Our warehouses mix Euro pallets with long bundles of tube and board, and today that takes two kinds of manned truck. We want one driverless four-way reach forklift that travels both fork-first and sideways along the racks.

1. Load: 2,000 kg, centred 600 mm from the fork face. Euro pallets (EN 13698-1) are picked up from their 800 mm side; bundles are up to 4 m long.
2. The highest rack beam is at 5,600 mm. Lift at 0.15 m/s or more. Tilt the load 3° back and 1.5° forward.
3. Doorways are 3,400 mm wide and high. Under a mezzanine of the same height the forks must rise to 1,800 mm.
4. Rack aisles are 2,800 mm wide. A load 1,200 mm deep must travel inside the truck's outline, then move out by at least 1,250 mm.
5. With full load: 1.3 m/s, gradients of 3 %, and floors up to 20 mm out of plane under the wheels.
6. At most 4,500 kg without load, for our floor slabs.
7. Six hours of work per charge. It docks on our 48 V, 150 A chargers, whose contacts are centred 150 mm above the floor.
8. Our forks and attachments hook on to ISO 2328 class 3B.
9. It works among people: ISO 3691-4, with stability to ISO 22915-3. Indoors and dry, with cardboard dust.
10. The battery or any wheel must be changed on site with the lifting gear in place.
11. Thirty trucks a year. Build cost about 80,000 US dollars each, with under 20,000 of special tooling in all.
12. The maker is a mid-sized builder of industrial trucks with its own machining, fabrication, finishing and electrical assembly. It can buy castings, forgings, mouldings, extrusions, gears, heat treatment and hydraulics from the usual suppliers.

The designer's answer:

X runs across the truck, along the rack aisle. Y runs from the front to the rear, and Z is up. Sizes are in mm.

**What the load does to the truck**

1. **Load cases.** The load weighs 19.6 kN. Truck and load together come to about 6,050 kg, or 59.4 kN. The worst case for tipping is full reach at full height. The worst case for driving is a 3 % gradient.

**Getting a deep load through a narrow aisle**

2. **A U-shaped frame with a mast that runs in and out.** A counterbalanced truck carries the 1,200 load ahead of its body, which leaves 1,600 of the aisle for the whole machine. A fixed mast with a scissor reach would put the load 600 + 1,250 from the carriage, three times the moment on the raised mast. So the mast itself travels 1,400 in a bay between two low legs. Drawn in, the fork face stands at y = 1,410, and a 1,200 load ends at y = 210, inside the nose. Long bundles ride above the decks, which are 545 high.

3. **Front wheels close to the nose.** The front axle is at y = 200. At full reach the load's centre lies 790 ahead of it: 2,000 × 790 = 1.58 million kg mm. The truck's own 4,050 kg, acting about 700 behind that axle, gives 2.84 million (estimate). No ballast is counted here.

**Four wheels on a floor that isn't flat**

4. **A rocker under the rear wheels.** With four rigid wheels, a 20 floor error can lift a driven wheel. Springs would let the mast lean. A twin-web beam on a central pivot swings 2° each way, which moves each rear wheel 1,135 × tan 2° = 40. At 25 kN on a wheel the moment at the pivot is 28.4 kN m, or 253 MPa in the two 20 webs beside the hub hole, without help from the hub. S355 of this thickness yields at 345; fatigue of the welds round the hub must still be worked out.

5. **All four wheels steer, two drive.** The driven pair stands on a diagonal, so its thrust is balanced both fork-first and sideways. Two driven front wheels would push along one edge only when it travels sideways, and strain the truck round against its other wheels. Four drives would add two motors and reducers to the cost.
   - Traction needs 59.4 × (0.02 rolling + 0.03 slope) = 3.0 kN. Two hubs at 270 N m on a 150 radius give 3.6 kN, and twice that at peak.
   - Steering a standing wheel needs about 14.9 kN × 0.5 × 0.035 m = 260 N m with the weight evenly shared, and 455 N m under the 26 kN of a front wheel at full reach. The gearmotor and slewing ring, 200:1 in all, give 400 N m, and 800 at peak.
   - Steering swings 115° each way from the sideways heading, 25° past fork-first.

**Running the mast out**

6. **One rolled channel for reach and mast.** It is 150 by 60 with 20 walls, and takes the same 109.5 roller everywhere. One section to stock and no special tooling serve the cost aim. The trolley's rollers stand 620 apart. The load alone puts 19.6 × 1,310 / 620 = 41 kN on the front pair. With the mast's weight each front roller carries about 27 kN.

7. **Rack and pinion on both sides.** One cross shaft turns both pinions, so the trolley can't skew. Rolling resistance and a 3 % slope ask about 2.5 kN; the 1.5 kW gearmotor is rated at 8 kN and runs at 100 mm/s. Its brake holds the mast.

**Reaching 5,600 from under a 3,400 door**

8. **A three-stage mast.** A two-stage mast would have to extend about 2,850. Its upper roller, 755 up when closed, would then need a track 3,605 high, which doesn't pass the door. Three stages close to 2,931 and lift 6,200.

9. **A central ram first, then two side rams.** The central ram, bore 70, lifts the carriage 2,000 by chains at 2:1. Two side rams, bore 50, then raise the middle mast by 2,100, and chains draw up the inner mast. The central ram needs about 12.2 MPa and the side rams 14.4 MPa (estimates), so the order needs no valve. Relief is at 18 MPa.
   - Side rods of 40: Euler load over 2.2 m is 54 kN, against 28 kN each, or 35 kN at relief: 1.5 times, where handbooks ask 2.5 or more. The grip of the ends must be counted in, or the rods thickened.
   - Pump: 26 L/min over 3,927 mm² gives 110 mm/s at the side rams, so 0.2 m/s at the forks is in reach. That takes 14.4 MPa × 23.6 L/min = 5.7 kW of the motor's 7.5 kW.
   - Each leaf chain bears 75 kN against about 13 kN.

10. **Forks that tilt on the carriage.** Tilting the whole mast would swing its head far out. The load's moment about the fork pivot is 19.6 × 0.735 = 14.4 kN m. On a 390 lever that is 37 kN; two bore-50 cylinders give 63 kN at 16 MPa. The bought forks, 150 by 45, see 5.9 kN m / 50,600 mm³ = 116 MPa.

**Making thirty a year**

11. **Plate, sheet and bar.** Castings and pressings need patterns or dies that 30 trucks can't repay.
   - Frame, trolley and mast: S355 plate, laser- or plasma-cut, and sawn channel, welded. The frame's skirts and bands are S235. The rocker's bearing seats are bored after welding, so weld distortion doesn't reach them.
   - Covers: 4 mm S235 and DC01 of 2 mm, or 3 mm for the doors, cut, bent and powder-coated; the lids are 4 mm aluminium. Bends keep to simple radii.
   - Hubs, axles, sheaves and cylinder parts: turned. Racks, reach pinions and sheave treads are induction-hardened.
   - Cylinders: honed tube and chromed rod, one design in two bores.
   - Wear parts: bronze caps, pads, bushes and guides.

12. **Bought parts.** Wheel drives, steering and reach gearmotors, slewing rings, bearings, tyres, forks, chains, pump set, valves, battery, controllers and sensors.

**Power, lines and people**

13. **Lines that move.** An energy chain in a trough on the left leg feeds the trolley. Pulleys on the mast carry hoses and the bus cable up to the forks. Each traction cable passes through its slewing ring and twists 115° over 790, or 146° a metre; a torsion cable rated at 180° is used.

14. **Seeing all round.** Five laser scanners, two safety edges and two stop buttons feed a safety controller. It drops the contactors and drive torque, and shuts a blocking valve in the lift line. Filter fans keep dust out of the cabinets.

**Order of assembly**

- Weld and paint the frame. Fit the rocker and its guides, then the front wheel units.
- Fit scanners, bumpers, drives and the trough.
- Lower the deck cover on; add tank, control plate and cabinets. Slide the battery in by the rear hatch.
- Hang the lids. Screw the rear wheel units up under the rocker.
- Nest the mast stages on a bench and cap the rails. Shim the mast plumb in the trolley, then dowel it.
- Roll the trolley into the bay; fit racks and stops. Connect, bleed, set the chains and test.

**Service**

- Wheels come out from below, the battery through the hatch.
- A side cylinder's base screw is reached through the trolley's floor.

**Check against the brief**

1. Load of 2,000 kg: open until sums clear the side rods, the rocker's welds and the rails of the swaying mast; proof load to be tested. Pallets: met, with the forks locked at 370 between centres. Bundles of 4 m: to be tested, with scanner fields set for the overhang.
2. Height: met, forks at 6,250. Speed: met by calculation, 0.2 m/s. Tilt: met, 4° back and 2° forward.
3. Doorway: met, 3,016 wide and 2,931 high; a 4 m bundle passes only sideways. Mezzanine: met; the forks reach 2,050, when the lift head stands at 3,068.
4. Aisle: met, 2,335 over corner scanners and fenders. That leaves about 230 a side, where ISO 3691-4 wants 500 for people: the buyer has yet to choose between closing the aisles to them and slow running in marked hazard zones. Load inside the outline: met. Travel out: met, 1,400.
5. Speed: met by calculation, 1.5 m/s. Gradient: met at rated torque. Floor: met.
6. Mass: planned at 3,600 kg. The parts add up to about 4,050 kg before ballast, still under the limit; to be weighed.
7. Six hours: to be tested. 15.4 kWh used to 20 % leaves 2.0 kW on average. Docking height: met, 150. The contacts are rated for 48 V and 150 A; whether the chargers' voltage curve suits LiFePO4 is a question to the buyer.
8. Forks of class 3B: met. Attachments: missed where they locate in a middle notch, since the upper bar has notches only for the forks. One more, cut like the others, must go at its middle.
9. ISO 3691-4 and ISO 22915-3: to be tested. The truck should tip at about 4.5 % of slope where the stacking test asks 4 %, a thin margin. It hangs on an estimated centre of gravity, so the battery's floor must take steel ballast at both ends of the battery, its weight set once the truck is weighed: each 100 kg there, 1,800 behind the front axle, adds 0.18 to the 1.26 million kg mm in hand, and the floor limit leaves 450 kg. The sideways tests must be calculated too, with the mast's sway. Dust: the cabinets have filter fans; to be tested.
10. Battery: met. Wheels: open; they come out with the mast in place, but the truck must be jacked up, by about 450 for a rear unit. Each leg needs jacking pads at front and rear, flush with its floor, and the truck four stands rated for its weight, so that it stands level and nobody works under it on a jack alone.
11. Cost and special tooling: not costed; both must be priced before release, with the bumper rail's extrusion die. The single channel section, two driven wheels and die-free plate work help to keep both down.

**Trade-offs I accept**

- The raised mast is soft sideways, roughly 0.13 to 0.25 m per kN at full height with full load (estimate, to be measured). Above the free lift the truck only trims its place, at 0.05 m/s, and high loads must be centred. Each fork must therefore get a load gauge, and the safety controller must bar the main lift when the two differ too much; how much has to come from the sway measured with an off-centre load. The model that follows has neither this nor the other changes called for above, and all of them hold up its release.
- At full reach a load against the fork face still ends 75 behind the front corner scanners, so rack feet must leave them room, which the buyer hasn't confirmed.
- Fork spacing is changed by hand, so driverless change between pallets and bundles stays open: bundles must prove safe at the pallets' 370, or the carriage needs a powered fork positioner.
- Until the rocker meets its pads, the truck stands on three points.

design.py (build123d, millimetres) builds the pieces and their assembly, and ends with product, the parts list, where each made piece names the folder of its shop programs. Its other words: bodies: what moves as one, the first standing still; joins: how the copies of a body hold; joints: a tree, each at 0 in the pose drawn; stops: copies that meet at the end of a range; loops: pins that close a linkage; couples: gears, screws, belts and cables; followers: pushed along until they touch; rolls: how it runs on the floor; cables: drawn only; order: each copy with the way it comes from, and how far; show: about six seconds of the product at work; along: threaded on before the wire is fixed; carries: the load of its use; yearly: how many are made in a year; spec: the ratings, loads, sizes and flows of such a product; drives: what moves each axis; tools: tool points with their payload. Part 1 of 8:

FILE: design.py
"""Four-way reach forklift AGV: U-frame on four steered wheels, reach trolley, triplex mast, tilting forks."""

import math
from functools import cache

from build123d import *


# ---------------------------------------------------------------- frame
HALF, LENGTH, CORNER_R = 1450, 2210, 70  # over the band
BAY = 590  # half the clear width of the bay
SKIRT_Z, BAND_Z, LEDGE_Z, DECK_Z = 60, 215, 342, 545
FLOOR_T, WALL_T, SKIRT_T, BAND_T, PLATE_T, HEAVY_T = 10, 12, 8, 6, 20, 30
EDGE_BREAK, HAND_WINDOW = 0.3, 28  # cut edges that a hand meets are broken before coating, in windows and slots from this length too
UNDER_LEDGE = LEDGE_Z - FLOOR_T
SIDE_X = HALF - BAND_T
LEG_Y0, LEG_Y1 = BAND_T + WALL_T, LENGTH - BAND_T - WALL_T
LEG_X = 870  # outer face of the box beam in each leg
END_WALL_X = 1374
BAND_X, BAND_SEAM = 630, 2135
ARCH_FOOT, ARCH_TOP = 340, 280
BAY_WINDOWS = [(350, 640), (885, 1120)]
LEG_RIB_Y, BULKHEAD_Y = (785, 1230, 1700), (486, 1634)
LID_RIB_Y, LID_RIB_T = (540, 755, 1045, 1310, 1555, 1598), 6  # the last one carries the rear deck
NOSE_Z, NOSE_LAMP_X, NOSE_SENSOR_X, NOSE_SENSOR_D, NOSE_SENSOR_PITCH = 258, 682, 770, 45, 60
NOSE_LAMP = (56, 34)
RAIL_W, RAIL_H, RAIL_T = 150, 60, 20  # one channel serves reach and mast
REACH_Z = 275
BRIDGE_Y = 1850
CROSS_Y, CROSS_Z = (BRIDGE_Y + PLATE_T, 2010), 360  # rear faces and lower edge of the cross plates
FLOOR_SCREWS_X = (-780, -300, 300, 780)
BUMPER_L, BUMPER_GAP, BUMPER_OUT, BUMPER_SCREW_Z = 965, 80, 64, 90
BUMPER_SCREWS = (80, BUMPER_L / 2, BUMPER_L - 80)
FENDER, FENDER_HOLES = (45, 110, 140), (25, 65)
SCANNER_POST, POST_STEP = 50, (52, 68)  # the front corner blocks: width; depth of the head and height of the foot
SCANNER_Z, SCANNER_PITCH, SCANNER_EAR = 162, 32, 22
SCANNER_SCREWS = [(s * SCANNER_PITCH / 2, -SCANNER_EAR) for s in (1, -1)]
CHARGER_X, CHARGER_Z, CHARGER_PITCH = 220, 150, 160

# ---------------------------------------------------------------- wheel units
TRACK, FRONT_Y, REAR_Y = 1135, 200, 1930
WHEEL_D, WHEEL_W, HUB_D, TYRE_BAND = 300, 100, 230, 6
AXLE_Z = WHEEL_D / 2
STEER_MODULE, RING_TEETH, STEER_TEETH = 4, 85, 17
STEER_CENTRES = STEER_MODULE * (RING_TEETH + STEER_TEETH) / 2
RING_Z, RING_H, RING_RACE, RING_BORE, RING_PILOT = 292, 40, 270, 180, 190
RING_PCD, YOKE_PCD, DOWEL_SLOT = 230, 304, (10, 8.05)
YOKE_D, CHEEK_Y, YOKE_SPIGOT, YOKE_DOWEL, STEER_SWING = 340, 55, 5, (58, 140), 115
RIM_D, RIM_T, RIM_PCD = 238, 3, 210  # shoulder and ring that shut a tyre in
WHEEL_PLATE = (230, 185, 275)  # half width; from the steering axis away from its gearmotor, and toward it
SADDLE_HALF, SADDLE_SCREWS, SADDLE_DOWELS = 145, [(x, s * y) for x, y in ((210, 70), (150, 125)) for s in (-1, 1)], [(205, s * 120) for s in (-1, 1)]  # from the steering axis
GEARMOTOR_PILOT, GEARMOTOR_PITCH, HOME_AT, HOME_TIP = 80, 86, (58, -140), 3.5  # the tip stands 1.2 above its target, a flat hexagon head
REDUCER_D, REDUCER_PCD, WHEEL_PCD, WHEEL_PILOT, HUB_WEB = 130, 160, 80, 50, 20
AXLE_D, BEARING_D, SEAL_D, SEAL_W = 40, 80, 50, 8
TAPER_W, CONE_W, CUP_W, CUP_SEAT = 19.75, 18, 16, 20  # T, B and C of a 30208 (ISO 355); its shoulder from the wheel's middle
SEAT_PRESS, SHEAVE_PRESS = 0.05, 0.02  # P7 and M7 seats for outer rings
TYRE_PRESS = 0.08  # a press-on band comes a further 0.3 under its nominal bore; it is drawn stretched
ROCKER_Z, ROCKER_WEB_Y, ROCKER_HUB_D, ROCKER_HUB_L, ROCKER_BEARING_W = 445, 30, 105, 110, 28
ROCKER_SWING, ROCKER_PAD_X, ROCKER_NECK, ROCKER_END = 2, (780, 850), (392, 482), 1005
GUIDE_AT, GUIDE_W, GUIDE_T, GUIDE_SHIM_T, GUIDE_SCREWS = (825, sum(ROCKER_NECK) / 2), 70, 8, 1.5, [(0, s * 18) for s in (-1, 1)]  # wear pads at the ends of the rocker

# ---------------------------------------------------------------- reach
REACH = 1400
ROLLER_D, ROLLER_W, STUB_D, STUB_COLLAR, STUB_PILOT, CAP_D, CAP_T, CAP_SUNK = 109.5, 28, 45, 7, 20, 60, 8.5, 0.5
ROLLER_TREAD, ROLLER_RACE = (-2.5, 33.5), 68  # the outer ring overhangs collar and cap; 27 kN press 740 MPa into the track
RAIL_GAP = 4
TROLLEY_X, TROLLEY_TOP = 546, 975
TROLLEY_ROLLER_Y, PAD_W, PAD_Z = (1500, 2120), 110, (210, 335)
TROLLEY_WALL_Y, TROLLEY_END_Y, TROLLEY_Z = 1842, 2120, 80
MAST_SWITCH_AT, MAST_SWITCH_D, MAST_SWITCH_L, MAST_SWITCH_GAP = (60, 192), 18, 32, 4  # in the wall, facing the foot of the middle mast
RACK_MODULE, REACH_TEETH, RACK_L, RACK_W, RACK_Z, RACK_H = 3, 22, 1870, 20, 100, 35
RACK_PITCH = math.pi * RACK_MODULE
SHAFT_Y, SHAFT_Z, SHAFT_D, SHAFT_X = 1922, RACK_Z + RACK_H + RACK_MODULE * (REACH_TEETH / 2 - 1), 30, 581.5
RACK_Y = SHAFT_Y - 92 * RACK_PITCH
RACK_SCREWS, RACK_SCREW_Z = [s * d for s in (-1, 1) for d in (235, 370, 800, 880)], RACK_Z + 14
PINION_HUB, PINION_L, PINION_W, PINION_NOSE, PINION_SEAT = 48, 42, 19, (43, 2), 36  # lengths from the back of the flange bearing
KEY_W, KEY_H, KEY_L, LONG_KEY_L, KEY_X, KEYSEAT = 8, 7, 28, 80, 564, 4  # DIN 6885
FLANGE_PITCH, FLANGE_T, INSERT_SET_BACK, GEARBOX_X, GEARBOX_HOLES = 117, 13, 2.1, -255, (60, 70)  # UCFL206
FLANGE_SCREWS, SET_SCREW_L = [(s * FLANGE_PITCH / 2, 0) for s in (-1, 1)], 8
STOP_Y, STOP_Z, STOP_L, STOP_H = 135, 180, 56, 36
STOP_SCREWS = [(STOP_Y + s * STOP_L / 4, STOP_Z) for s in (-1, 1)]
BUFFER_X, BUFFER_D = TROLLEY_X + PLATE_T, 40  # in line with the trolley's sides and roller pads
REACH_SWITCH_AT, REACH_SWITCH_GAP, REACH_SWITCH_PLUG, REACH_SWITCH_SCREWS = (300, 280), 8, (0, 32, 35), [(s * 32, 0) for s in (-1, 1)]  # on the rear wall, facing the trolley's tie
TROUGH_X, TROUGH_W, TROUGH_H, TROUGH_Y, TROUGH_FEET = -784, 94, 76, (60, 1780), [80 + 538 * k for k in range(4)]
BRACKET_Y, BRACKET_Z, BRACKET_OUT, BRACKET_T = (1517, 1637), 600, 268, 5
BRACKET_SCREWS, BLOCK, BLOCK_AT, BLOCK_SCREWS = [(1545, 645), (1605, 645)], (72, 100, 80), (-610, 1567), [(0, -20), (0, 20)]
# Ports of the hose block: hexagon of the adapter (22 on G3/8, 19 on G1/4), place, way
BLOCK_PORTS = {"lift in": (22, (-36, -25, -20), (-1, 0, 0)), "forward in": (19, (-36, -25, -60), (-1, 0, 0)), "back in": (19, (-36, 25, -60), (-1, 0, 0)),
               "leak out": (19, (-36, 25, -20), (-1, 0, 0)), "free ram": (22, (-18, 50, -60), (0, 1, 0)), "leak in": (19, (18, 50, -60), (0, 1, 0)),
               "forward out": (19, (-18, 50, -20), (0, 1, 0)), "back out": (19, (18, 50, -20), (0, 1, 0)),
               "left ram": (22, (-18, 22, -80), (0, 0, -1)), "right ram": (22, (18, -22, -80), (0, 0, -1))}
ADAPTER_L = 12
# Hoses: lift SAE 100R17 DN10 (21 MPa, bends to R65), side rams DN8 (R55), tilt and leak SAE 100R7 DN4 (R25)
LIFT_HOSE, RAM_HOSE, LINE_D, LINE_PITCH = 17, 14, 8, 11
CARRIER, CARRIER_Y, CARRIER_APEX, CARRIER_END, CARRIER_SCREWS = (80, 30), 1000, 1812, (62, 12, 5), [(-25, -40), (25, -40)]  # energy chain of the reach
CARRIER_LANES = [(-31, 12), (-21.5, 5), (-14, LINE_D), (0, LIFT_HOSE), (13.5, LINE_D), (23, LINE_D), (32.5, LINE_D)]  # motor, mast switch, bus, lift, two tilt lines, leak

# ---------------------------------------------------------------- mast
FREE_LIFT, MAIN_LIFT = 1000, 2100  # strokes of the rams
MAST_TOP, MAST_Y, STAGGER = 2920, 1592, 20
SHIM_T = 2
MAST_X = TROLLEY_X - SHIM_T  # backs of the outer rails
OUTER_X = MAST_X - RAIL_H  # flange tips of each rail
MIDDLE_X, INNER_X = OUTER_X - RAIL_H - RAIL_GAP, OUTER_X - 2 * (RAIL_H + RAIL_GAP)
MAST_BACK = MAST_Y + RAIL_W / 2
FOOT_Z, OUTER_Z, NESTED_Z, MIDDLE_TOP = 100, 125, 135, 2905
MIDDLE_ROLLER_Z, INNER_ROLLER_Z = (192, 755), (192, 725)
RAIL_CAP_T, RAIL_CAP_SCREWS = 12, [(s * 64, 35) for s in (-1, 1)]
MAST_SCREW_Z, MAST_SCREW_Y, MAST_FLOAT, MAST_DOWELS = (235, 440, 900), 22, 15.5, [(MAST_Y, z) for z in (290, 850)]
MAST_SCREWS = [(MAST_Y + s * MAST_SCREW_Y, z) for z in MAST_SCREW_Z for s in (-1, 1)]
TIE_Z, APRON_Z, ANCHOR_BRACKET_Z, ANCHOR_T, MIDDLE_TIE_Z, INNER_TIE_Z = 1145, 860, 2502, 40, 2875, 2878
TOP_TIE_Z, TOP_TIE_T, UPRIGHT_X, UPRIGHT_Y, UPRIGHT_T = 2821, 30, 478, (1785, 1878), 25
MAST_PAD_L, MAST_PAD_SCREWS, MAST_PAD_Z, SIDE_PLAY = 60, [(20, 0), (45, 0)], 2850, 0.5  # wear pads at the heads of the outer and the middle mast
TIE_EYE, TIE_THROAT = (32, 20), 24  # outside and inside of a grommet in the outer tie; the open slot to it
INNER_TIE_Y, MIDDLE_TIE_Y, TOP_TIE_Y = (1842, 1885), (1900, 2020), (1962, 2082)  # each bar rises clear of the next
TIE_CORNER, MIDDLE_TIE_SPLAY = 60, 90  # inside radius of the middle and the top tie; the middle tie's cut corners
STRAP_Z, STRAP_H, STRAP_T, STRAP_PITCH, RAM_WAY = 2670, 70, 4, 38, 70
BEAM_Y, BEAM_Z, BEAM_T, SHELF_Z, MIDDLE_ARM_T = 1762, 205, 40, 325, 40  # lower ties of the middle and inner masts
BAR_Y, BAR_Z, BAR_H, BAR_SPLAY, BAR_BEND, COLLAR_Z = 1792, 1370, 80, 92, 50, 1420
SIDE_RAM, FREE_RAM_Y = (514, 1735), 1715
SIDE_CYLINDER = dict(inside=50, tube=60, rod=40, thread=56, sleeve=66)
FREE_CYLINDER = dict(inside=70, tube=80, rod=50, thread=76, sleeve=86)
BASE_H, BASE_PLUG, PORT_Z, PISTON_H, SLEEVE_SOCKET, SLEEVE_THREAD, GLAND_NOSE, GLAND_HEAD = 60, 10, 43, 50, 12, 32, 20, 18
OIL_WAY, SPOT_FACE, BOSS, VENT_D = 12, (28, 4), (20, 13), 3  # diameter and depth; diameter and height
PISTON_GAP, ROD_SOCKET, WELD_BEVEL = 0.15, 6, 4  # a side; deep; of the butt weld
LEAD_IN, FUNNEL = (0.5, 2), 6  # ground on long bars and tubes, a side and long; the cone in a barrel's sleeve
VALVE_OUTLET, HOSE_END_L = (0, 28, 30), 36  # on a burst valve; nut and ferrule beyond it
G38, G38_PITCH, G38_L = 16.66, 1.337, 11  # ISO 228 G3/8
PISTON_SEAL, PISTON_GUIDE, WIPER = (10, 7, 4), (27, 15, 1.5), (10, 7)  # grooves: from the face, width, depth; wiper: step, width
SIDE_BARREL_TOP, VENT_Z, STOP_TUBE = 2750, 2360, (45, 2)
SIDE_PISTON_Z = OUTER_Z + BASE_H + BASE_PLUG
FREE_BASE_Z = SHELF_Z + HEAVY_T
FREE_PISTON_Z = FREE_BASE_Z + BASE_H + BASE_PLUG
FREE_BARREL_TOP = FREE_PISTON_Z + PISTON_H + FREE_LIFT + GLAND_NOSE
FREE_VENT_Z = FREE_BARREL_TOP - GLAND_NOSE - 5
CHAIN_R, CHAIN_D, SHEAVE_D, SHEAVE_W, SHEAVE_CORNER = 60, 18, 126, 40, 1
ANCHOR_STUD, ADJUSTER_STUD, MAIN_TAKE_UP, FREE_TAKE_UP = 72, 180, 84, 55  # each take-up is over 3 % of its chain
SHEAVE_BORE, SHEAVE_BEARING_W, CLIP_GROOVE = 85, 30.2, (88.5, 3.15)  # 3209 bearing, DIN 472 circlip
MAIN_SHEAVE, SHEAVE_CHEEK_X = (413, 1840, 2765), 445
GUARD_PIN, GUARD_RISE = (20, 3, 52), 83  # tube and length; above a sheave's axis, 4 clear of the chain
MAST_PULLEY_L, SPACER_D = 48, 55
LIFT_PULLEY, LIFT_OFFSET = (204, 180), 8  # rim and tread; its groove lies toward the chain
CLAMP_H, CLAMP_SCREW, CLAMP_FACE_Y, POST_T, POST_Z = 24, 27, 1878, 8, 520  # line clamps on both sides of each pulley
FREE_CHAIN_X, FREE_SHEAVE_Z = 75, 1690
HEAD_Z, HEAD_TOP, HEAD_X, HEAD_W, HEAD_FRONT_Z, LOCK_SCREW_L = 1577, 2068, 30, 90, 1790, 35
SHIELD_W, SHIELD_Z, SHIELD_FLARE = 132, (1830, 1975), 35  # the cheeks widen beside the hose pulley
PULLEY_Z, PULLEY_D, PULLEY_TREAD, PULLEY_W, PULLEY_PIN = 1955, 196, 180, 58, 20
PIPE_D, PIPE_Y, PIPE_BEND, PIPE_FOOT, PIPE_CLAMP_Y = 12, 1832, 30, 570, 1782
WIRE_AT, WIRE_PITCH = (160, 1728), 104  # draw-wire encoder

# ---------------------------------------------------------------- carriage and forks: ISO 2328 class 3B
FORK_X, FORK_W, FORK_T, FORK_Z, FORK_FACE, FORK_L, SHANK_TOP = 315, 150, 45, 5, 1410, 1270, 755
FACE_Y, FACE_T, FACE_HALF, FACE_Z, FACE_H, FACE_BAR = FORK_FACE + FORK_T, 25, 392, FORK_Z + 203, 508, 90
FACE_BACK, FACE_TOP = FACE_Y + FACE_T, FACE_Z + FACE_H
LIP_T, LIP_H, LIP_ANGLE, NOTCH = 21.5, 16, 20, (19, 10)  # hook lips and locking notches of ISO 2328 class 3
LIP_EDGE = LIP_T - LIP_H * math.tan(math.radians(LIP_ANGLE))
NOTCH_X = [FORK_X - 65 * k for k in range(3)]  # the innermost suits the 800 side of an EN 13698-1 pallet
HOOK_W, HOOK_L, HOOK_TOP, LATCH_Y, LATCH_LIFT = 100, 44, 742, FACE_Y + 11, 10
FORK_STOPS = [(NOTCH_X[0] + HOOK_W / 2 + 6.5, FACE_Y + 8), (NOTCH_X[-1] - HOOK_W / 2 - 6.5, FACE_Y + 8)]  # the heads of M8 screws
FORK_SCREW_Z, FORK_WAY_D = 470, 6
TIP_Y, TIP_L, TIP_T, TIP_W = FORK_FACE - FORK_L, 200, 15, 72
TIP_SENSOR_SCREWS = [(-22, 18), (22, 18)]
CARRIAGE_X, CARRIAGE_ROLLER_Z, CARRIAGE_WALL_Y, CARRIAGE_LUG_Z = INNER_X - RAIL_GAP - PLATE_T, (230, 840), 1620, 370
PIVOT, PIVOT_D, BUSH_D, TILT_Z, TILT_X, TILT_PIN_D = (1545, 650), 35, 44, 260, 281, 25
TILT_DOWN, TILT_UP, TILT_NOSE = 2, 4, PIVOT[0] - CARRIAGE_WALL_Y
TILT_OUT, TILT_IN = [(PIVOT[1] - TILT_Z) * math.tan(math.radians(a)) for a in (TILT_UP, TILT_DOWN)]
SHOE, SHOE_L, BUSH_FLANGE, TILT_SENSOR_Z, TILT_SENSOR_PITCH = 35, 24, 1.7, 668, 52
RIB_X, TILT_SCREWS = (TILT_X - 45, TILT_X + 25), [(a, b) for a in (-26, 26) for b in (-36, 36)]
PIVOT_SHIM_T, CARRIAGE_TIE_Y, CARRIAGE_TIE_Z = 4, 1634, (620, 700)

# ---------------------------------------------------------------- covers and cabinets
COVER_X, COVER_T, SHEET_T, DOOR_T = 848, 4, 2, 3
UNDER_DECK = DECK_Z - COVER_T
HINGE_X, HINGE_Y, HINGE_HOLES = 902, (270, 850, 1435), [(a, b) for a in (-18, 18) for b in (-18, 18)]
HANDLE_AT, HANDLE, LOCK_AT = (1372, 850), (40, 140), (1383, 65)
HINGE_AXIS, LID_SWING, CAM_Z, KEEPER, KEEPER_Y, LID_LEDGE_W = 6, 129, -38, (30, 40), 90, 25
CLEAT, CLEAT_HOLE, CLEAT_Y = (85, 40), 68, (680, 1520)
LAMP_Z, LAMP_H, LAMP_LEGS, LENS_T, STRIP_T, LAMP_CAP_L, LAMP_CAP_LAP = 396, 26, (78, 110), 6, 2, 50, 6
LAMP_SCREW = 24  # beyond the end of the lens
CABINET_X, CABINET_Y0, CABINET_Y1, ROOF_Z, SEAM_X, SLOPE_X, SLOPE = 1412, 1600, 2166, 1334, 1003, 1125, 22
EAVES_Z = ROOF_Z - (CABINET_X - SLOPE_X) * math.tan(math.radians(SLOPE))
CABINET_MID, LID_END = (CABINET_Y0 + CABINET_Y1) / 2, CABINET_Y0 - 24  # a lid swings past the fan
DOOR_W, DOOR_Z, DOOR_LAP, DOOR_GAP, DOOR_SLOT = 470, (595, 1172), 15, 4, (2092, 618)  # the gap is the push of its touch latch
DOOR_PIVOT, DOOR_SWING, PLUNGER_X = (38, -11), 99.5, -16  # beside the opening and behind the wall
CATCH_PAD, CATCH_PAD_T, CATCH_FOOT, CATCH_SCREWS = (2, 22, -15, 15), 6, -12, [(12, s * 8) for s in (-1, 1)]
CATCH_Z, DOOR_SWITCH_Z, DOOR_SWITCH_PLUG = sum(DOOR_Z) / 2, 1000, (-14, 0, -30)
DOOR_PUSH = math.degrees(DOOR_GAP / (DOOR_W - DOOR_LAP + DOOR_PIVOT[0]))
FAN_AT, FAN_CUT, FAN_PITCH = (1205, 909), 92, 106
FAN_HOLES = [(a * FAN_PITCH / 2, b * FAN_PITCH / 2) for a in (-1, 1) for b in (-1, 1)]
SCREEN_AT, SCREEN, SCREEN_CUT = (128, CABINET_MID), (196, 256), (160, 220)  # down the slope, along Y
SCREEN_STUDS = [(a * 89, b * 119) for a in (-1, 1) for b in (-1, 1)]
BUTTON_D = 22.5
KEY_SWITCH_AT, BUTTONS_AT, SELECTOR_AT, PORT_AT = (60, 1700), [(115, 1700), (170, 1700)], (225, 1700), (195, 2060)
STOP_RIGHT_AT, STOP_LEFT_AT = (58, 2065), (58, 2005)
CAMERA_AT, CAMERA_PITCH = (1068, 1880), 120
HATCH_X, HATCH_Z, ISOLATOR_AT = 690, (550, 1255), (930, 1100)  # the battery slides out through the hatch
HATCH_SCREWS = [(s * x, z) for s in (-1, 1) for x, z in ((HATCH_X - 12, HATCH_Z[0] + 20), (HATCH_X - 12, 900), (HATCH_X - 12, HATCH_Z[1] - 12), (225, HATCH_Z[1] - 12))]
ANGLE, ANGLE_HOLE, ANGLE_BACK_X, ANGLE_WING_Y = (40, 4, 60), 24, 760, 1740

# ---------------------------------------------------------------- supply and controls
BATTERY, BATTERY_Y = (1200, 290, 560), 2008
BATTERY_SCREWS = [(a * 620, BATTERY_Y + b * 110) for a in (-1, 1) for b in (-1, 1)]
BATTERY_HOLE, BATTERY_DECK_HOLE = 12, 14  # ISO 273 coarse for M10 in the battery's feet; wider in the welded deck between feet and floor
BATTERY_HEAD, POLE_H, POLES, CHARGE_PORT, DATA_PORT, FUSE_AT = 45, 20, [(490, 50), (490, -50)], (520, 0), (400, -45), (340, 50)  # on the battery: its management box, plus and minus, charge port, CAN socket, main fuse
TANK_X, TANK_W, TANK_Y, TANK_H, TANK_T, TANK_LID_T = -1240, 280, (1680, 2140), 300, 3, 15
TANK_FOOT, TANK_LEG = (26, 15), 70  # length, hole; the legs bring the drain above the door's sill
TANK_TOP = DECK_Z + TANK_LEG + TANK_H + TANK_LID_T
CLEANING_AT, CLEANING_D, CLEANING_PCD, CLEANING_RIM, CLEANING_T, GASKET_T = (1890, TANK_LEG + TANK_H / 2), 160, 194, 220, 6, 1.7  # the gasket is squeezed from 2
TANK_BOSS, TANK_PORTS = (35, 22, 12), [(1730, TANK_LEG + z) for z in (20, 260)]  # drain and sight glass: 30 L, of which the rams take 12
PUMP_Y, PUMP_PCD, PUMP_HOLE, MANIFOLD_AT, FILLER_AT = 1820, 220, 150, (TANK_X + 45, 2050), (TANK_X - 85, 2100)
FILTER_AT, FILTER_HOLE, FILTER_SCREWS, TRANSDUCER_AT = (TANK_X - 80, 1995), 56, [(0, -48), (0, 48)], (-38, 0)
MANIFOLD, MANIFOLD_H, PUMP_O_RING, MANIFOLD_O_RING, O_CORD, O_GROOVE = (110, 140), 72, 165, 60, 3, (4, 2.3)
MANIFOLD_SCREWS, SOLENOIDS, BLOCKING_VALVE = [(-46, -61), (46, 61)], [(-30, 44), (-14, -36), (28, -36)], (12, 44)  # the solenoids: lowering, tilt forward, tilt back
PANEL_X, PANEL_Y, PANEL_TOP, PANEL_T, PANEL_FOOT = 1050, (1660, 2130), 1210, 3, 60
PANEL_SCREWS = [(PANEL_X + 38, y) for y in (1690, 1895, 2100)]
PANEL_RIM, PANEL_RELIEF, STAY_SCREWS = 40, 12, (-175, 175)  # its side flanges; the notches where they meet the foot; from the middle of the stay
PANEL_WINDOW, PANEL_WAYS, LEAD_PITCH = (100, 40), [(1775, 710), (1932, 710)], 60  # one for the battery's minus, one for its plus and the charge lead
GUARD_Z, GUARD_T, GUARD_SPACER_L = (552, 750), 2, 160  # over the power terminals
GUARD_X = PANEL_X + PANEL_T + GUARD_SPACER_L
GUARD_SCREWS, GUARD_SLOTS = [(y, z) for y in (1682, 2108) for z in (570, 735)], (1853, 2051)
EAR = 14  # each unit has a screw ear at both ends
UNITS = {  # length, width, height
    "Navigation computer": (190, 130, 60), "Vehicle controller": (170, 110, 50), "Safety controller": (160, 110, 80),
    "Converter": (160, 100, 45), "Contactor": (80, 70, 90), "Fuse": (100, 45, 45), "Bus bar": (150, 70, 45), "Charge contactor": (70, 60, 75),
    "Control fuse": (60, 30, 40), "Safety relay": (90, 50, 60), "Fuse block": (150, 46, 35), "Deck fuse box": (130, 60, 45),
    "Servo drive": (150, 100, 45), "Traction drive": (200, 140, 60), "Pump inverter": (200, 160, 90), "Field module": (120, 50, 30)}
ON_PANEL = {"Navigation computer": (1785, 1105), "Vehicle controller": (2015, 1105), "Safety controller": (1785, 930),
            "Converter": (1785, 815), "Contactor": (1950, 620), "Bus bar": (1760, 620), "Charge contactor": (2065, 620),
            "Control fuse": (2065, 710), "Safety relay": (2015, 855), "Fuse block": (2015, 1008)}
SERVO_AT, REACH_DRIVE_AT, TRACTION_AT, INVERTER_AT = [(1060, 930), (1060, 1420)], (-1060, 1175), (1270, 1175), (-990, 1880)
MODULE_AT, TROLLEY_MODULE_AT, FORK_MODULE_AT, FUSE_BOX_AT = (1060, 660), (250, 280), (0, 268), (1150, 1420)
BOARD, BOARD_AT, BOARD_T, STANDOFF_L = (100, 70), (2015, 930), 1.6, 12
BOARD_PLUGS = [(x, -26) for x in (-32, -16, 2, 16, 30)]  # supply, CAN, three solenoids
BOARD_HOLES = [(a * (BOARD[0] / 2 - 5), b * (BOARD[1] / 2 - 5)) for a in (-1, 1) for b in (-1, 1)]
DECK_WAYS = [((1290, 1725), (156, 156)), ((-1033, 1660), (116, 70)), ((-990, 2085), (86, 86))]  # cable windows in the cabinets' floor
TROUGH_WINDOW, WAY_R = (140, 60), 15
TROUGH_WAY, NOSE_WAY, TROLLEY_WAY, TIE_WAY, CARRIAGE_WAY = (850, 385), (882, 100), (-472, 280), (464, 1798), (0, 300)
CORNER_WAY = (1400, 110)

JIG_HOLES = {  # they hold a plate while its seats are milled
    "Cross plate": [(s * 120, ROCKER_Z) for s in (-1, 1)], "Wheel plate": [(s * 170, -150) for s in (-1, 1)], "Idler cheek": [(s * 80, 70) for s in (-1, 1)],
    "Carriage side": [(1610, PIVOT[1] + s * 70) for s in (-1, 1)], "Tilt rib": [(PIVOT[0] - 15, z) for z in (TILT_Z + 70, PIVOT[1] - 70)],
    "Yoke ring": [(s * 113, 0) for s in (-1, 1)], "Fork face": [(s * 290, FORK_SCREW_Z + d) for s in (-1, 1) for d in (-120, 100)]}

# ---------------------------------------------------------------- screws
PITCH = {3: 0.5, 4: 0.7, 5: 0.8, 6: 1, 8: 1.25, 10: 1.5, 12: 1.75, 16: 2, 20: 2.5}
CLEAR = {3: 3.4, 4: 4.5, 5: 5.5, 6: 6.6, 8: 9, 10: 11, 12: 13.5, 16: 17.5, 20: 22}
CORE = {3: 2.5, 4: 3.3, 5: 4.2, 6: 5, 8: 6.8, 10: 8.5, 12: 10.2, 16: 14}
CAP_HEAD = {3: (5.5, 2.5), 4: (7, 3), 5: (8.5, 4), 6: (10, 5), 8: (13, 6), 10: (16, 8), 12: (18, 10), 16: (24, 14)}  # head, key
SUNK_KEY = {4: 2.5, 5: 3, 6: 4, 8: 5, 10: 6, 12: 8}
HEX_HEAD = {8: (13, 5.3)}  # across flats, height
NUT, THIN_NUT = {4: (7, 3.2), 16: (24, 14.8)}, {12: (18, 6), 16: (24, 8)}
CLINCH = {4: (5.4, 7.9, 2), 5: (6.4, 8.7, 2), 6: (8.7, 11, 4)}  # press nuts for thin sheet: hole, body, height

CUT, SIDES = Mode.SUBTRACT, (1, -1)
RIGHT, LEFT, BACK, FRONT, UP, DOWN = (1, 0, 0), (-1, 0, 0), (0, 1, 0), (0, -1, 0), (0, 0, 1), (0, 0, -1)
ON_BASE = (Align.CENTER, Align.CENTER, Align.MIN)


# ================================================================ sketch and feature helpers
def outline(*corners, mode=Mode.ADD):
    """A polygon in the open sketch; a corner with a third number is rounded to that radius."""
    face = Face(Wire.make_polygon([c[:2] for c in corners]))
    for x, y, radius in (c for c in corners if len(c) == 3):
        face = face.fillet_2d(radius, [face.vertices().sort_by_distance((x, y, 0))[0]])
    add(face if face.normal_at().Z > 0 else -face, mode=mode)


def symmetric(*half):
    """The corners of a half outline, and their mirror images about x = 0."""
    return [*half, *((-c[0], *c[1:]) for c in reversed(half))]


def panel(x0, x1, y0, y1, radius=0, mode=Mode.ADD):
    with Locations(((x0 + x1) / 2, (y0 + y1) / 2)):
        if radius:
            RectangleRounded(abs(x1 - x0), abs(y1 - y0), radius, mode=mode)
        else:
            Rectangle(abs(x1 - x0), abs(y1 - y0), mode=mode)


def window(at, size, radius):
    panel(at[0] - size[0] / 2, at[0] + size[0] / 2, at[1] - size[1] / 2, at[1] + size[1] / 2, radius, CUT)


def holes(d, points):
    with Locations(*points):
        Circle(d / 2, mode=CUT)


def folded(points, t, radius):
    """The section of a bent sheet: one face follows the points, the metal lies to their left."""
    line = [Vector(p) for p in points]
    ways = [(b - a).normalized() for a, b in zip(line, line[1:])]
    lefts = [Vector(-w.Y, w.X) for w in ways]
    near, far = [tuple(line[0])[:2]], [tuple(line[0] + lefts[0] * t)[:2]]
    for p, a, b in zip(line[1:], lefts, lefts[1:]):
        q, turns_left = p + (a + b) * (t / (1 + a.dot(b))), a.cross(b).Z > 0
        near.append((p.X, p.Y, radius + t * turns_left))
        far.append((q.X, q.Y, radius + t * (not turns_left)))
    outline(*near, tuple(line[-1])[:2], tuple(line[-1] + lefts[-1] * t)[:2], *reversed(far))


def teeth(module, count, backlash, root_radius=0):
    """A 20 degree involute gear in the open sketch, one tooth on +X."""
    pitch_r, pressure = module * count / 2, math.radians(20)
    base_r, root_r, tip_r = pitch_r * math.cos(pressure), pitch_r - 1.25 * module, pitch_r + module
    start_r = max(base_r, root_r)

    def point(k, side, r):
        roll = math.acos(min(base_r / r, 1))
        half = (math.pi * module / 2 - backlash) / (2 * pitch_r) + math.tan(pressure) - pressure - math.tan(roll) + roll
        angle = 2 * math.pi * k / count + side * half
        return r * math.cos(angle), r * math.sin(angle)

    edges, flank = [], [start_r + (tip_r - start_r) * f for f in (0, 0.1, 0.3, 0.6, 1)]
    for k in range(count):
        for side in SIDES:
            edges.append(Edge.make_spline([point(k, side, r) for r in flank]))
            if start_r > root_r:
                edges.append(Edge.make_line(point(k, side, root_r), point(k, side, start_r)))
        edges.append(Edge.make_three_point_arc(point(k, -1, tip_r), point(k, 0, tip_r), point(k, 1, tip_r)))
        edges.append(Edge.make_three_point_arc(point(k, 1, root_r), point(k + 0.5, 0, root_r), point(k + 1, -1, root_r)))
    face = Face(Wire.combine(edges)[0])
    if root_radius:
        face = face.fillet_2d(root_radius, [v for v in face.vertices() if math.hypot(v.X, v.Y) < root_r + 0.01])
    add(face if face.normal_at().Z > 0 else -face)


def block(x0, x1, y0, y1, z0, z1, mode=Mode.ADD):
    with Locations(((x0 + x1) / 2, (y0 + y1) / 2, (z0 + z1) / 2)):
        Box(abs(x1 - x0), abs(y1 - y0), abs(z1 - z0), mode=mode)


def barrel(d, z0, z1, points=((0, 0),), mode=Mode.ADD):
    with Locations(*[(x, y, z0) for x, y in points]):
        Cylinder(d / 2, z1 - z0, align=ON_BASE, mode=mode)


def boss(d, length, points, way):
    with Locations(*facing(points, way)):
        Cylinder(d / 2, length, align=ON_BASE)


def bore(d, depth, points, way):
    """Holes into the face that looks along way."""
    with Locations(*facing(points, way)):
        Cylinder(d / 2, depth, align=(Align.CENTER, Align.CENTER, Align.MAX), mode=CUT)


def tapped(m, depth, points, way):
    """Blind threads, drilled three pitches deeper."""
    bore(m, depth, points, way)
    bore(CORE[m], depth + math.ceil(3 * PITCH[m]), points, way)


def countersunk(m, depth, points, way, sunk=0):
    """Through holes for ISO 10642 heads, flush or sunk."""
    bore(CLEAR[m], depth, points, way)
    with Locations(*facing(points, way)):
        Cone(0.5 * m, 1.12 * m + sunk, 0.62 * m + sunk, align=(Align.CENTER, Align.CENTER, Align.MAX), mode=CUT)


def circle_of(pcd, count, start=0):
    return [(pcd / 2 * math.cos(a), pcd / 2 * math.sin(a)) for a in (math.radians(start + 360 * k / count) for k in range(count))]


def square_of(a, b=None):
    return [(i * a / 2, j * (b or a) / 2) for i in (-1, 1) for j in (-1, 1)]


def about(centre, points):
    return [(centre[0] + x, centre[1] + y) for x, y in points]


def both(points):
    return [(s * p[0], *p[1:]) for s in SIDES for p in points]


def level(z, points):
    return [(x, y, z) for x, y in points]


def facing(points, way):
    """Places whose Z points along way."""
    return [Plane(origin=p, z_dir=way).location for p in points]


def frame(origin, x_dir, z_dir):
    return Plane(origin=origin, x_dir=x_dir, z_dir=z_dir).location


def unit_screws(name, at=(0, 0), lengthwise_y=False):
    reach = UNITS[name][0] / 2 + EAR / 2
    return about(at, [(0, s * reach) if lengthwise_y else (s * reach, 0) for s in SIDES])


def slope_plane(side):
    """The console's face: X down the slope, Z out of it."""
    a = math.radians(SLOPE)
    return Plane(origin=(side * SLOPE_X, 0, ROOF_Z), x_dir=(side * math.cos(a), 0, -math.sin(a)), z_dir=(side * math.sin(a), 0, math.cos(a)))


def slope_point(side, at):
    return tuple(slope_plane(side).from_local_coords((at[0], side * at[1], 0)))


def ring_of(outer, inner, length, edge=0):
    """A plain ring on Z, with both outer edges chamfered."""
    with BuildPart() as p:
        barrel(outer, 0, length)
        if edge:
            chamfer(p.edges().filter_by(GeomType.CIRCLE), edge)
        if inner:
            barrel(inner, 0, length, mode=CUT)
    return p.part


def turned(*profile):
    """A body of revolution about Z in the open part, from (diameter, z) corners; a third number rounds a corner."""
    with BuildSketch(Plane.XZ) as section:
        outline(*[(d / 2, *rest) for d, *rest in profile])
    revolve(section.sketch, Axis.Z)


def flat_bar(x0, x1, y0, y1, t):
    with BuildPart() as p:
        with BuildSketch():
            panel(x0, x1, y0, y1)
        extrude(amount=t)
    return p.part


# ================================================================ frame
def channel(length):
    """The rolled track: back on y = 0, flanges toward +Y."""
    with BuildPart() as p:
        with BuildSketch():
            panel(-RAIL_W / 2, RAIL_W / 2, 0, RAIL_H)
            panel(-RAIL_W / 2 + RAIL_T, RAIL_W / 2 - RAIL_T, RAIL_T, RAIL_H, mode=CUT)
        extrude(amount=length)
    return p.part


def make_reach_rail():
    return channel(LEG_Y1 - BAND_T)


def make_leg_floor():
    return flat_bar(BAY, LEG_X, LEG_Y0, LEG_Y1, FLOOR_T)


def make_bay_wall():
    with BuildPart() as p:
        with BuildSketch():
            panel(LEG_Y0, LEG_Y1, SKIRT_Z + FLOOR_T, REACH_Z - RAIL_W / 2)
            for y0, y1 in BAY_WINDOWS:
                panel(y0, y1, 95, 175, 6, CUT)
            holes(8, [(RACK_Y + d, RACK_SCREW_Z) for d in RACK_SCREWS])
            holes(10, STOP_SCREWS)
        extrude(amount=WALL_T)
    return p.part


def make_leg_wall():
    with BuildPart() as p:
        with BuildSketch():
            panel(LEG_Y0, LEG_Y1, SKIRT_Z + FLOOR_T, UNDER_LEDGE)
            panel(36, 150, 205, 310, 15, CUT)  # hand hole to the nose sensor
        extrude(amount=WALL_T)
    return p.part


def make_leg_rib():
    rail_z, x = REACH_Z - RAIL_W / 2, LEG_X - WALL_T
    with BuildPart() as p:
        with BuildSketch():
            outline((BAY + WALL_T, SKIRT_Z + FLOOR_T), (x, SKIRT_Z + FLOOR_T), (x, UNDER_LEDGE), (BAY + RAIL_H, UNDER_LEDGE), (BAY + RAIL_H, rail_z), (BAY + WALL_T, rail_z))
            holes(90, [(755, rail_z)])
        extrude(amount=FLOOR_T)
    return p.part


def make_bulkhead():
    with BuildPart() as p:
        with BuildSketch():
            panel(LEG_X, SIDE_X - SKIRT_T, 120, UNDER_LEDGE)
            panel(LEG_X + 70, SIDE_X - 80, 170, UNDER_LEDGE - 55, 40, CUT)
        extrude(amount=FLOOR_T)
    return p.part


def make_nose_plate():
    rail_z = REACH_Z - RAIL_W / 2
    with BuildPart() as p:
        with BuildSketch():
            outline((BAY, SKIRT_Z), (TRACK - ARCH_FOOT / 2, SKIRT_Z), (TRACK - ARCH_TOP / 2, BAND_Z + 3, 70), (TRACK + ARCH_TOP / 2, BAND_Z + 3, 70),
                    (TRACK + ARCH_FOOT / 2, SKIRT_Z), (END_WALL_X, SKIRT_Z), (END_WALL_X, UNDER_LEDGE), (BAY + RAIL_H, UNDER_LEDGE), (BAY + RAIL_H, rail_z), (BAY, rail_z))
            window((NOSE_SENSOR_X, NOSE_Z), (84, 60), 8)
            holes(16, [(NOSE_LAMP_X, NOSE_Z)])
        extrude(amount=WALL_T)
    return p.part


SKIRT_LINE = [(HALF - CORNER_R, BAND_T), (SIDE_X, CORNER_R), (SIDE_X, LENGTH - CORNER_R), (HALF - CORNER_R, LENGTH - BAND_T)]
FENDER_SEATS = [((a[0] + b[0]) / 2 - 4, (a[1] + b[1]) / 2 + 4 * s, (math.sqrt(0.5), s * math.sqrt(0.5), 0)) for a, b, s in ((*SKIRT_LINE[:2], -1), (*SKIRT_LINE[2:], 1))]
BUMPER_Y = (LENGTH / 2 - BUMPER_GAP / 2 - BUMPER_L, LENGTH / 2 + BUMPER_GAP / 2)


def make_side_skirt():
    with BuildPart() as p:
        with BuildSketch(Plane.XY.offset(SKIRT_Z)):
            folded(SKIRT_LINE, SKIRT_T, 12)
        extrude(amount=UNDER_LEDGE - SKIRT_Z)
        bore(6, SKIRT_T, [(SIDE_X, y + d, BUMPER_SCREW_Z) for y in BUMPER_Y for d in BUMPER_SCREWS], RIGHT)
        bore(5, SKIRT_T, [(SIDE_X, y, z) for y, z in about((LENGTH / 2, SCANNER_Z), SCANNER_SCREWS)], RIGHT)
        bore(14, SKIRT_T, [(SIDE_X, LENGTH / 2, z) for z in (BUMPER_SCREW_Z, SCANNER_Z)], RIGHT)
        for x, y, way in FENDER_SEATS:
            bore(CLEAR[8], SKIRT_T, [(x, y, SKIRT_Z + z) for z in FENDER_HOLES], way)
            bore(14, SKIRT_T, [(x, y, SCANNER_Z)], way)
    return p.part


def make_rear_wall():
    with BuildPart() as p:
        with BuildSketch():
            outline(*symmetric((END_WALL_X, SKIRT_Z), (END_WALL_X, UNDER_LEDGE), (BAY + RAIL_H, UNDER_LEDGE), (BAY + RAIL_H, UNDER_DECK - FLOOR_T)))
            holes(10, both([(BUFFER_X, REACH_Z)]))
            holes(5, about((0, SCANNER_Z), SCANNER_SCREWS) + about(REACH_SWITCH_AT, REACH_SWITCH_SCREWS))
            holes(8, [(CHARGER_X + s * CHARGER_PITCH / 2, CHARGER_Z) for s in SIDES])
            holes(14, [(0, SCANNER_Z)])
            holes(50, [(CHARGER_X, CHARGER_Z)])
        extrude(amount=WALL_T)
    return p.part


DECK_SCREWS = {5: [q for at in SERVO_AT + [(-REACH_DRIVE_AT[0], REACH_DRIVE_AT[1])] for q in unit_screws("Servo drive", at, True)]
               + unit_screws("Traction drive", TRACTION_AT, True) + unit_screws("Field module", MODULE_AT, True) + unit_screws("Deck fuse box", FUSE_BOX_AT, True),
               6: [(x, y) for y in CLEAT_Y for x in (COVER_X + COVER_T + CLEAT_HOLE, HALF - COVER_T - CLEAT_HOLE)]}


def deck_plate(trough):
    with BuildPart() as p:
        with BuildSketch():
            outline((BAY + RAIL_H, BAND_T), (SIDE_X, BAND_T, CORNER_R - BAND_T), (SIDE_X, LENGTH - BAND_T, CORNER_R - BAND_T), (BAY + RAIL_H, LENGTH - BAND_T))
            holes(YOKE_D + 20, [(TRACK, FRONT_Y)])
            holes(96, [(TRACK, FRONT_Y + STEER_CENTRES)])
            panel(TRACK - 250, TRACK + 250, REAR_Y - 290, REAR_Y + 235, 30, CUT)  # well of the rocker's wheel
            panel(1170, 1340, 600, 770, 30, CUT)
            panel(1190, 1390, 840, 1010, 30, CUT)
            panel(1190, 1340, 1340, 1570, 30, CUT)
            holes(22, [NOSE_WAY, CORNER_WAY])
            for m, points in DECK_SCREWS.items():
                holes(m, points)
            if trough:
                holes(6, [(-TROUGH_X - TROUGH_W / 2 - CLEAT_HOLE, y) for y in TROUGH_FEET])
                holes(5, about((-TROUGH_X, CARRIER_Y), CARRIER_SCREWS))
        extrude(amount=FLOOR_T)
    return p.part


def make_deck_plate_right():
    return deck_plate(False)


def make_deck_plate_left():
    return deck_plate(True)


def cross_plate(pivot):
    x = BAY + RAIL_H + 10
    with BuildPart() as p:
        with BuildSketch():
            outline(*symmetric((x - 10, CROSS_Z), (x, LEDGE_Z), (LEG_X, LEDGE_Z), (LEG_X, UNDER_DECK - FLOOR_T)))
            holes(pivot + 0.1, [(0, ROCKER_Z)])
            holes(CLEAR[8], JIG_HOLES["Cross plate"] + both(about(GUIDE_AT, GUIDE_SCREWS)))
        extrude(amount=PLATE_T)
        tapped(10, 22, [(x, UNDER_DECK - FLOOR_T, PLATE_T / 2) for x in FLOOR_SCREWS_X], BACK)
    return p.part


def make_cross_plate():
    return cross_plate(AXLE_D)


def make_rear_cross_plate():
    """The shaft's shoulder floats in it, so the welded spacing doesn't matter."""
    return cross_plate(SEAL_D)


FLOOR_SCREWS = [(x, y - PLATE_T / 2) for y in CROSS_Y for x in FLOOR_SCREWS_X]

def make_battery_floor():
    with BuildPart() as p:
        with BuildSketch():
            panel(-LEG_X, LEG_X, BRIDGE_Y - 4, LENGTH - BAND_T)
            holes(10, BATTERY_SCREWS)
            holes(16, both([(ANGLE_BACK_X, CABINET_Y1 - SHEET_T - ANGLE_HOLE)]))
        extrude(amount=FLOOR_T)
        countersunk(10, FLOOR_T, level(FLOOR_T, FLOOR_SCREWS), UP)
    return p.part


def make_bay_cheek():
    return flat_bar(CABINET_Y0 + 2, BRIDGE_Y - 5, LEDGE_Z, UNDER_DECK, FLOOR_T)


def make_lid_rib():
    """Carries the lid, and on its step the ledge under the hinge line."""
    x, step = COVER_X + 2 * COVER_T, HINGE_X + LID_LEDGE_W / 2 + 2
    with BuildPart() as p:
        with BuildSketch():
            outline((x, LEDGE_Z), (SIDE_X - 4, LEDGE_Z), (SIDE_X - 4, UNDER_DECK), (step, UNDER_DECK), (step, UNDER_DECK - COVER_T), (x, UNDER_DECK - COVER_T))
            panel(x + 20, 1165, LEDGE_Z + 20, UNDER_DECK - 38, 12, CUT)
            panel(1195, SIDE_X - 28, LEDGE_Z + 20, UNDER_DECK - 38, 12, CUT)
        extrude(amount=LID_RIB_T)
    return p.part


def make_band_right():
    with BuildPart() as p:
        with BuildSketch(Plane.XY.offset(BAND_Z)):
            folded([(BAND_X, 0), (HALF, 0), (HALF, BAND_SEAM)], BAND_T, CORNER_R - BAND_T)
        extrude(amount=LEDGE_Z - BAND_Z)
        with BuildSketch(Plane.XZ):
            with Locations((NOSE_LAMP_X, NOSE_Z)):
                SlotOverall(*NOSE_LAMP, rotation=90)
            with Locations((NOSE_SENSOR_X, NOSE_Z)):
                Circle(NOSE_SENSOR_D / 2)
        extrude(amount=-BAND_T, mode=CUT)
        countersunk(4, BAND_T, [(NOSE_SENSOR_X + s * NOSE_SENSOR_PITCH / 2, 0, NOSE_Z + 18) for s in SIDES], FRONT)
    return p.part


def make_band_left():
    return mirror(make_band_right(), about=Plane.YZ)


REAR_LINE = [(HALF, BAND_SEAM), (HALF, LENGTH), (-HALF, LENGTH), (-HALF, BAND_SEAM)]


def make_rear_band():
    with BuildPart() as p:
        with BuildSketch(Plane.XY.offset(BAND_Z)):
            folded(REAR_LINE, BAND_T, CORNER_R - BAND_T)
        extrude(amount=LEDGE_Z - BAND_Z)
    return p.part


def make_bumper_rail():
    """Extrusion: a sloping apron above a seat for the safety edge. X is outward, Y up."""
    with BuildPart() as p:
        with BuildSketch():
            outline((0, 0), (6, 0), (6, 60), (34, 60), (34, 66), (8, 125), (0, 125))
            outline((4, 64), (30, 64), (6, 119), (4, 119), mode=CUT)
        extrude(amount=BUMPER_L)
        countersunk(6, 6, [(6, BUMPER_SCREW_Z - SKIRT_Z, d) for d in BUMPER_SCREWS], RIGHT)
    return p.part


def make_fender():
    width, out, height = FENDER
    with BuildPart() as p:
        with BuildSketch():
            panel(0, out, -width / 2, width / 2)
        extrude(amount=height)
        tapped(8, 24, [(0, 0, z) for z in FENDER_HOLES], LEFT)
    return p.part


def make_scanner_post():
    """A front corner block: the scanner stands on its head, and its foot takes the knocks."""
    (_, out, height), (head, foot), eye = FENDER, POST_STEP, SCANNER_Z - SKIRT_Z
    with BuildPart() as p:
        with BuildSketch():
            outline((0, 0), (out + 4, 0), (out + 4, foot), (head, foot, 3), (head, height), (0, height))
        extrude(amount=SCANNER_POST / 2, both=True)
        tapped(8, 24, [(0, z, 0) for z in FENDER_HOLES], LEFT)
        tapped(5, 10, [(head, eye + up, across) for across, up in SCANNER_SCREWS], RIGHT)
        bore(10, head, [(head, eye, 0)], RIGHT)
    return p.part


# ================================================================ rocker and wheel units
WHEEL_PLATE_TOP = LEDGE_Z + PLATE_T
ROCKER_FOOT, SADDLE_TOP = TRACK - WHEEL_PLATE[0], WHEEL_PLATE_TOP + PLATE_T


def make_rocker_web():
    low, high = ROCKER_NECK
    with BuildPart() as p:
        with BuildSketch():
            outline(*symmetric((150, ROCKER_Z - 78), (700, low), (ROCKER_FOOT - 20, low), (ROCKER_FOOT, SADDLE_TOP), (ROCKER_END, SADDLE_TOP),
                               (ROCKER_END, low + 25), (ROCKER_FOOT, high), (700, high), (150, ROCKER_Z + 78)))
            holes(ROCKER_HUB_D + 0.5, [(0, ROCKER_Z)])
        extrude(amount=PLATE_T)
    return p.part


def make_rocker_spacer():
    return flat_bar(-ROCKER_WEB_Y, ROCKER_WEB_Y, ROCKER_NECK[0] + 5, ROCKER_NECK[1] - 5, PLATE_T)


def make_rocker_saddle():
    """A rear wheel unit is screwed up against it, and comes out downward with its steering gearmotor."""
    with BuildPart() as p:
        with BuildSketch():
            panel(TRACK - ROCKER_END, WHEEL_PLATE[0], -SADDLE_HALF, SADDLE_HALF, 10)
            holes(16, SADDLE_SCREWS)
            holes(10, SADDLE_DOWELS)
        extrude(amount=PLATE_T)
    return p.part


def make_rocker_hub():
    """Two bearing seats, bored after the webs are welded on."""
    half, seat, d = ROCKER_HUB_L / 2, ROCKER_HUB_L / 2 - ROCKER_BEARING_W, BEARING_D - SEAT_PRESS
    with BuildPart() as p:
        turned((BEARING_D + 2, -half), (ROCKER_HUB_D - 2, -half), (ROCKER_HUB_D, 1 - half), (ROCKER_HUB_D, -ROCKER_WEB_Y), (ROCKER_HUB_D + 10, -ROCKER_WEB_Y),
               (ROCKER_HUB_D + 10, ROCKER_WEB_Y), (ROCKER_HUB_D, ROCKER_WEB_Y), (ROCKER_HUB_D, half - 1), (ROCKER_HUB_D - 2, half), (BEARING_D + 2, half),
               (d, half - 1), (d, seat), (70, seat), (70, -seat), (d, -seat), (d, 1 - half))
    return p.part


def headed_pin(d, length, head, m):
    """A pin whose head lies below z = 0, with a thread in its far end."""
    with BuildPart() as p:
        turned((0, -6), (head - 2, -6), (head, -5), (head, 0), (d, 0), (d, length - 1), (d - 2, length), (0, length))
        tapped(m, 2 * m, [(0, 0, length)], UP)
    return p.part


def stepped_axle(shoulder, length):
    """Its thick end floats in one plate; the screw in its thin end draws shoulder and bearings against the other."""
    with BuildPart() as p:
        turned((0, 0), (SEAL_D - 2, 0), (SEAL_D, 1), (SEAL_D, shoulder - 2), (SEAL_D - 2, shoulder), (AXLE_D, shoulder), (AXLE_D, length - 3), (AXLE_D - 3, length), (0, length))
        tapped(12, 24, [(0, 0, length)], UP)
    return p.part


ROCKER_SHAFT_L = CROSS_Y[1] - BRIDGE_Y
ROCKER_SPACER_L = (ROCKER_SHAFT_L - 2 * PLATE_T - ROCKER_HUB_L) / 2


def make_rocker_shaft():
    return stepped_axle(PLATE_T + ROCKER_SPACER_L, ROCKER_SHAFT_L - 2)


def make_rocker_washer():
    return ring_of(SEAL_D + 2, AXLE_D + 2, ROCKER_SPACER_L)


def make_rocker_sleeve():
    return ring_of(SEAL_D, AXLE_D + 0.2, ROCKER_HUB_L - 2 * ROCKER_BEARING_W)


def make_rocker_pad():
    return flat_bar(*ROCKER_PAD_X, REAR_Y - 48, REAR_Y + 48, PLATE_T)


def make_rocker_guide():
    """Stands 0.5 off a greased patch of the rocker's web, and takes a wheel's fore-and-aft push off the pivot."""
    with BuildPart() as p:
        with BuildSketch():
            RectangleRounded(GUIDE_W, GUIDE_W, 6)
            holes(8, GUIDE_SCREWS)
        extrude(amount=GUIDE_T)
    return p.part


def make_guide_shim():
    """Drops in over a guide's screws; cut in thicknesses from 0.5 to 3, to suit."""
    with BuildPart() as p:
        with BuildSketch():
            RectangleRounded(GUIDE_W, GUIDE_W, 6)
            with Locations((0, -GUIDE_W / 2)):
                SlotCenterToCenter(GUIDE_W + 2 * GUIDE_SCREWS[1][1], CLEAR[8], rotation=90, mode=CUT)
        extrude(amount=GUIDE_SHIM_T)
    return p.part


def make_axle_washer():
    return ring_of(56, CLEAR[12], 6)


def make_wheel_plate():
    half, behind, ahead = WHEEL_PLATE
    with BuildPart() as p:
        with BuildSketch():
            outline(*symmetric((half, -behind, 40), (half, ahead, 40)))
            holes(RING_PILOT + 0.1, [(0, 0)])
            holes(GEARMOTOR_PILOT + 0.1, [(0, STEER_CENTRES)])
            holes(CLEAR[12], circle_of(RING_PCD, 12, 15))
            holes(8, about((0, STEER_CENTRES), square_of(GEARMOTOR_PITCH)))
            holes(12, [HOME_AT])
            holes(CLEAR[16], both(SADDLE_SCREWS))
            holes(10.1, both(SADDLE_DOWELS))
            holes(CLEAR[8], JIG_HOLES["Wheel plate"])
        extrude(amount=PLATE_T)
    return p.part
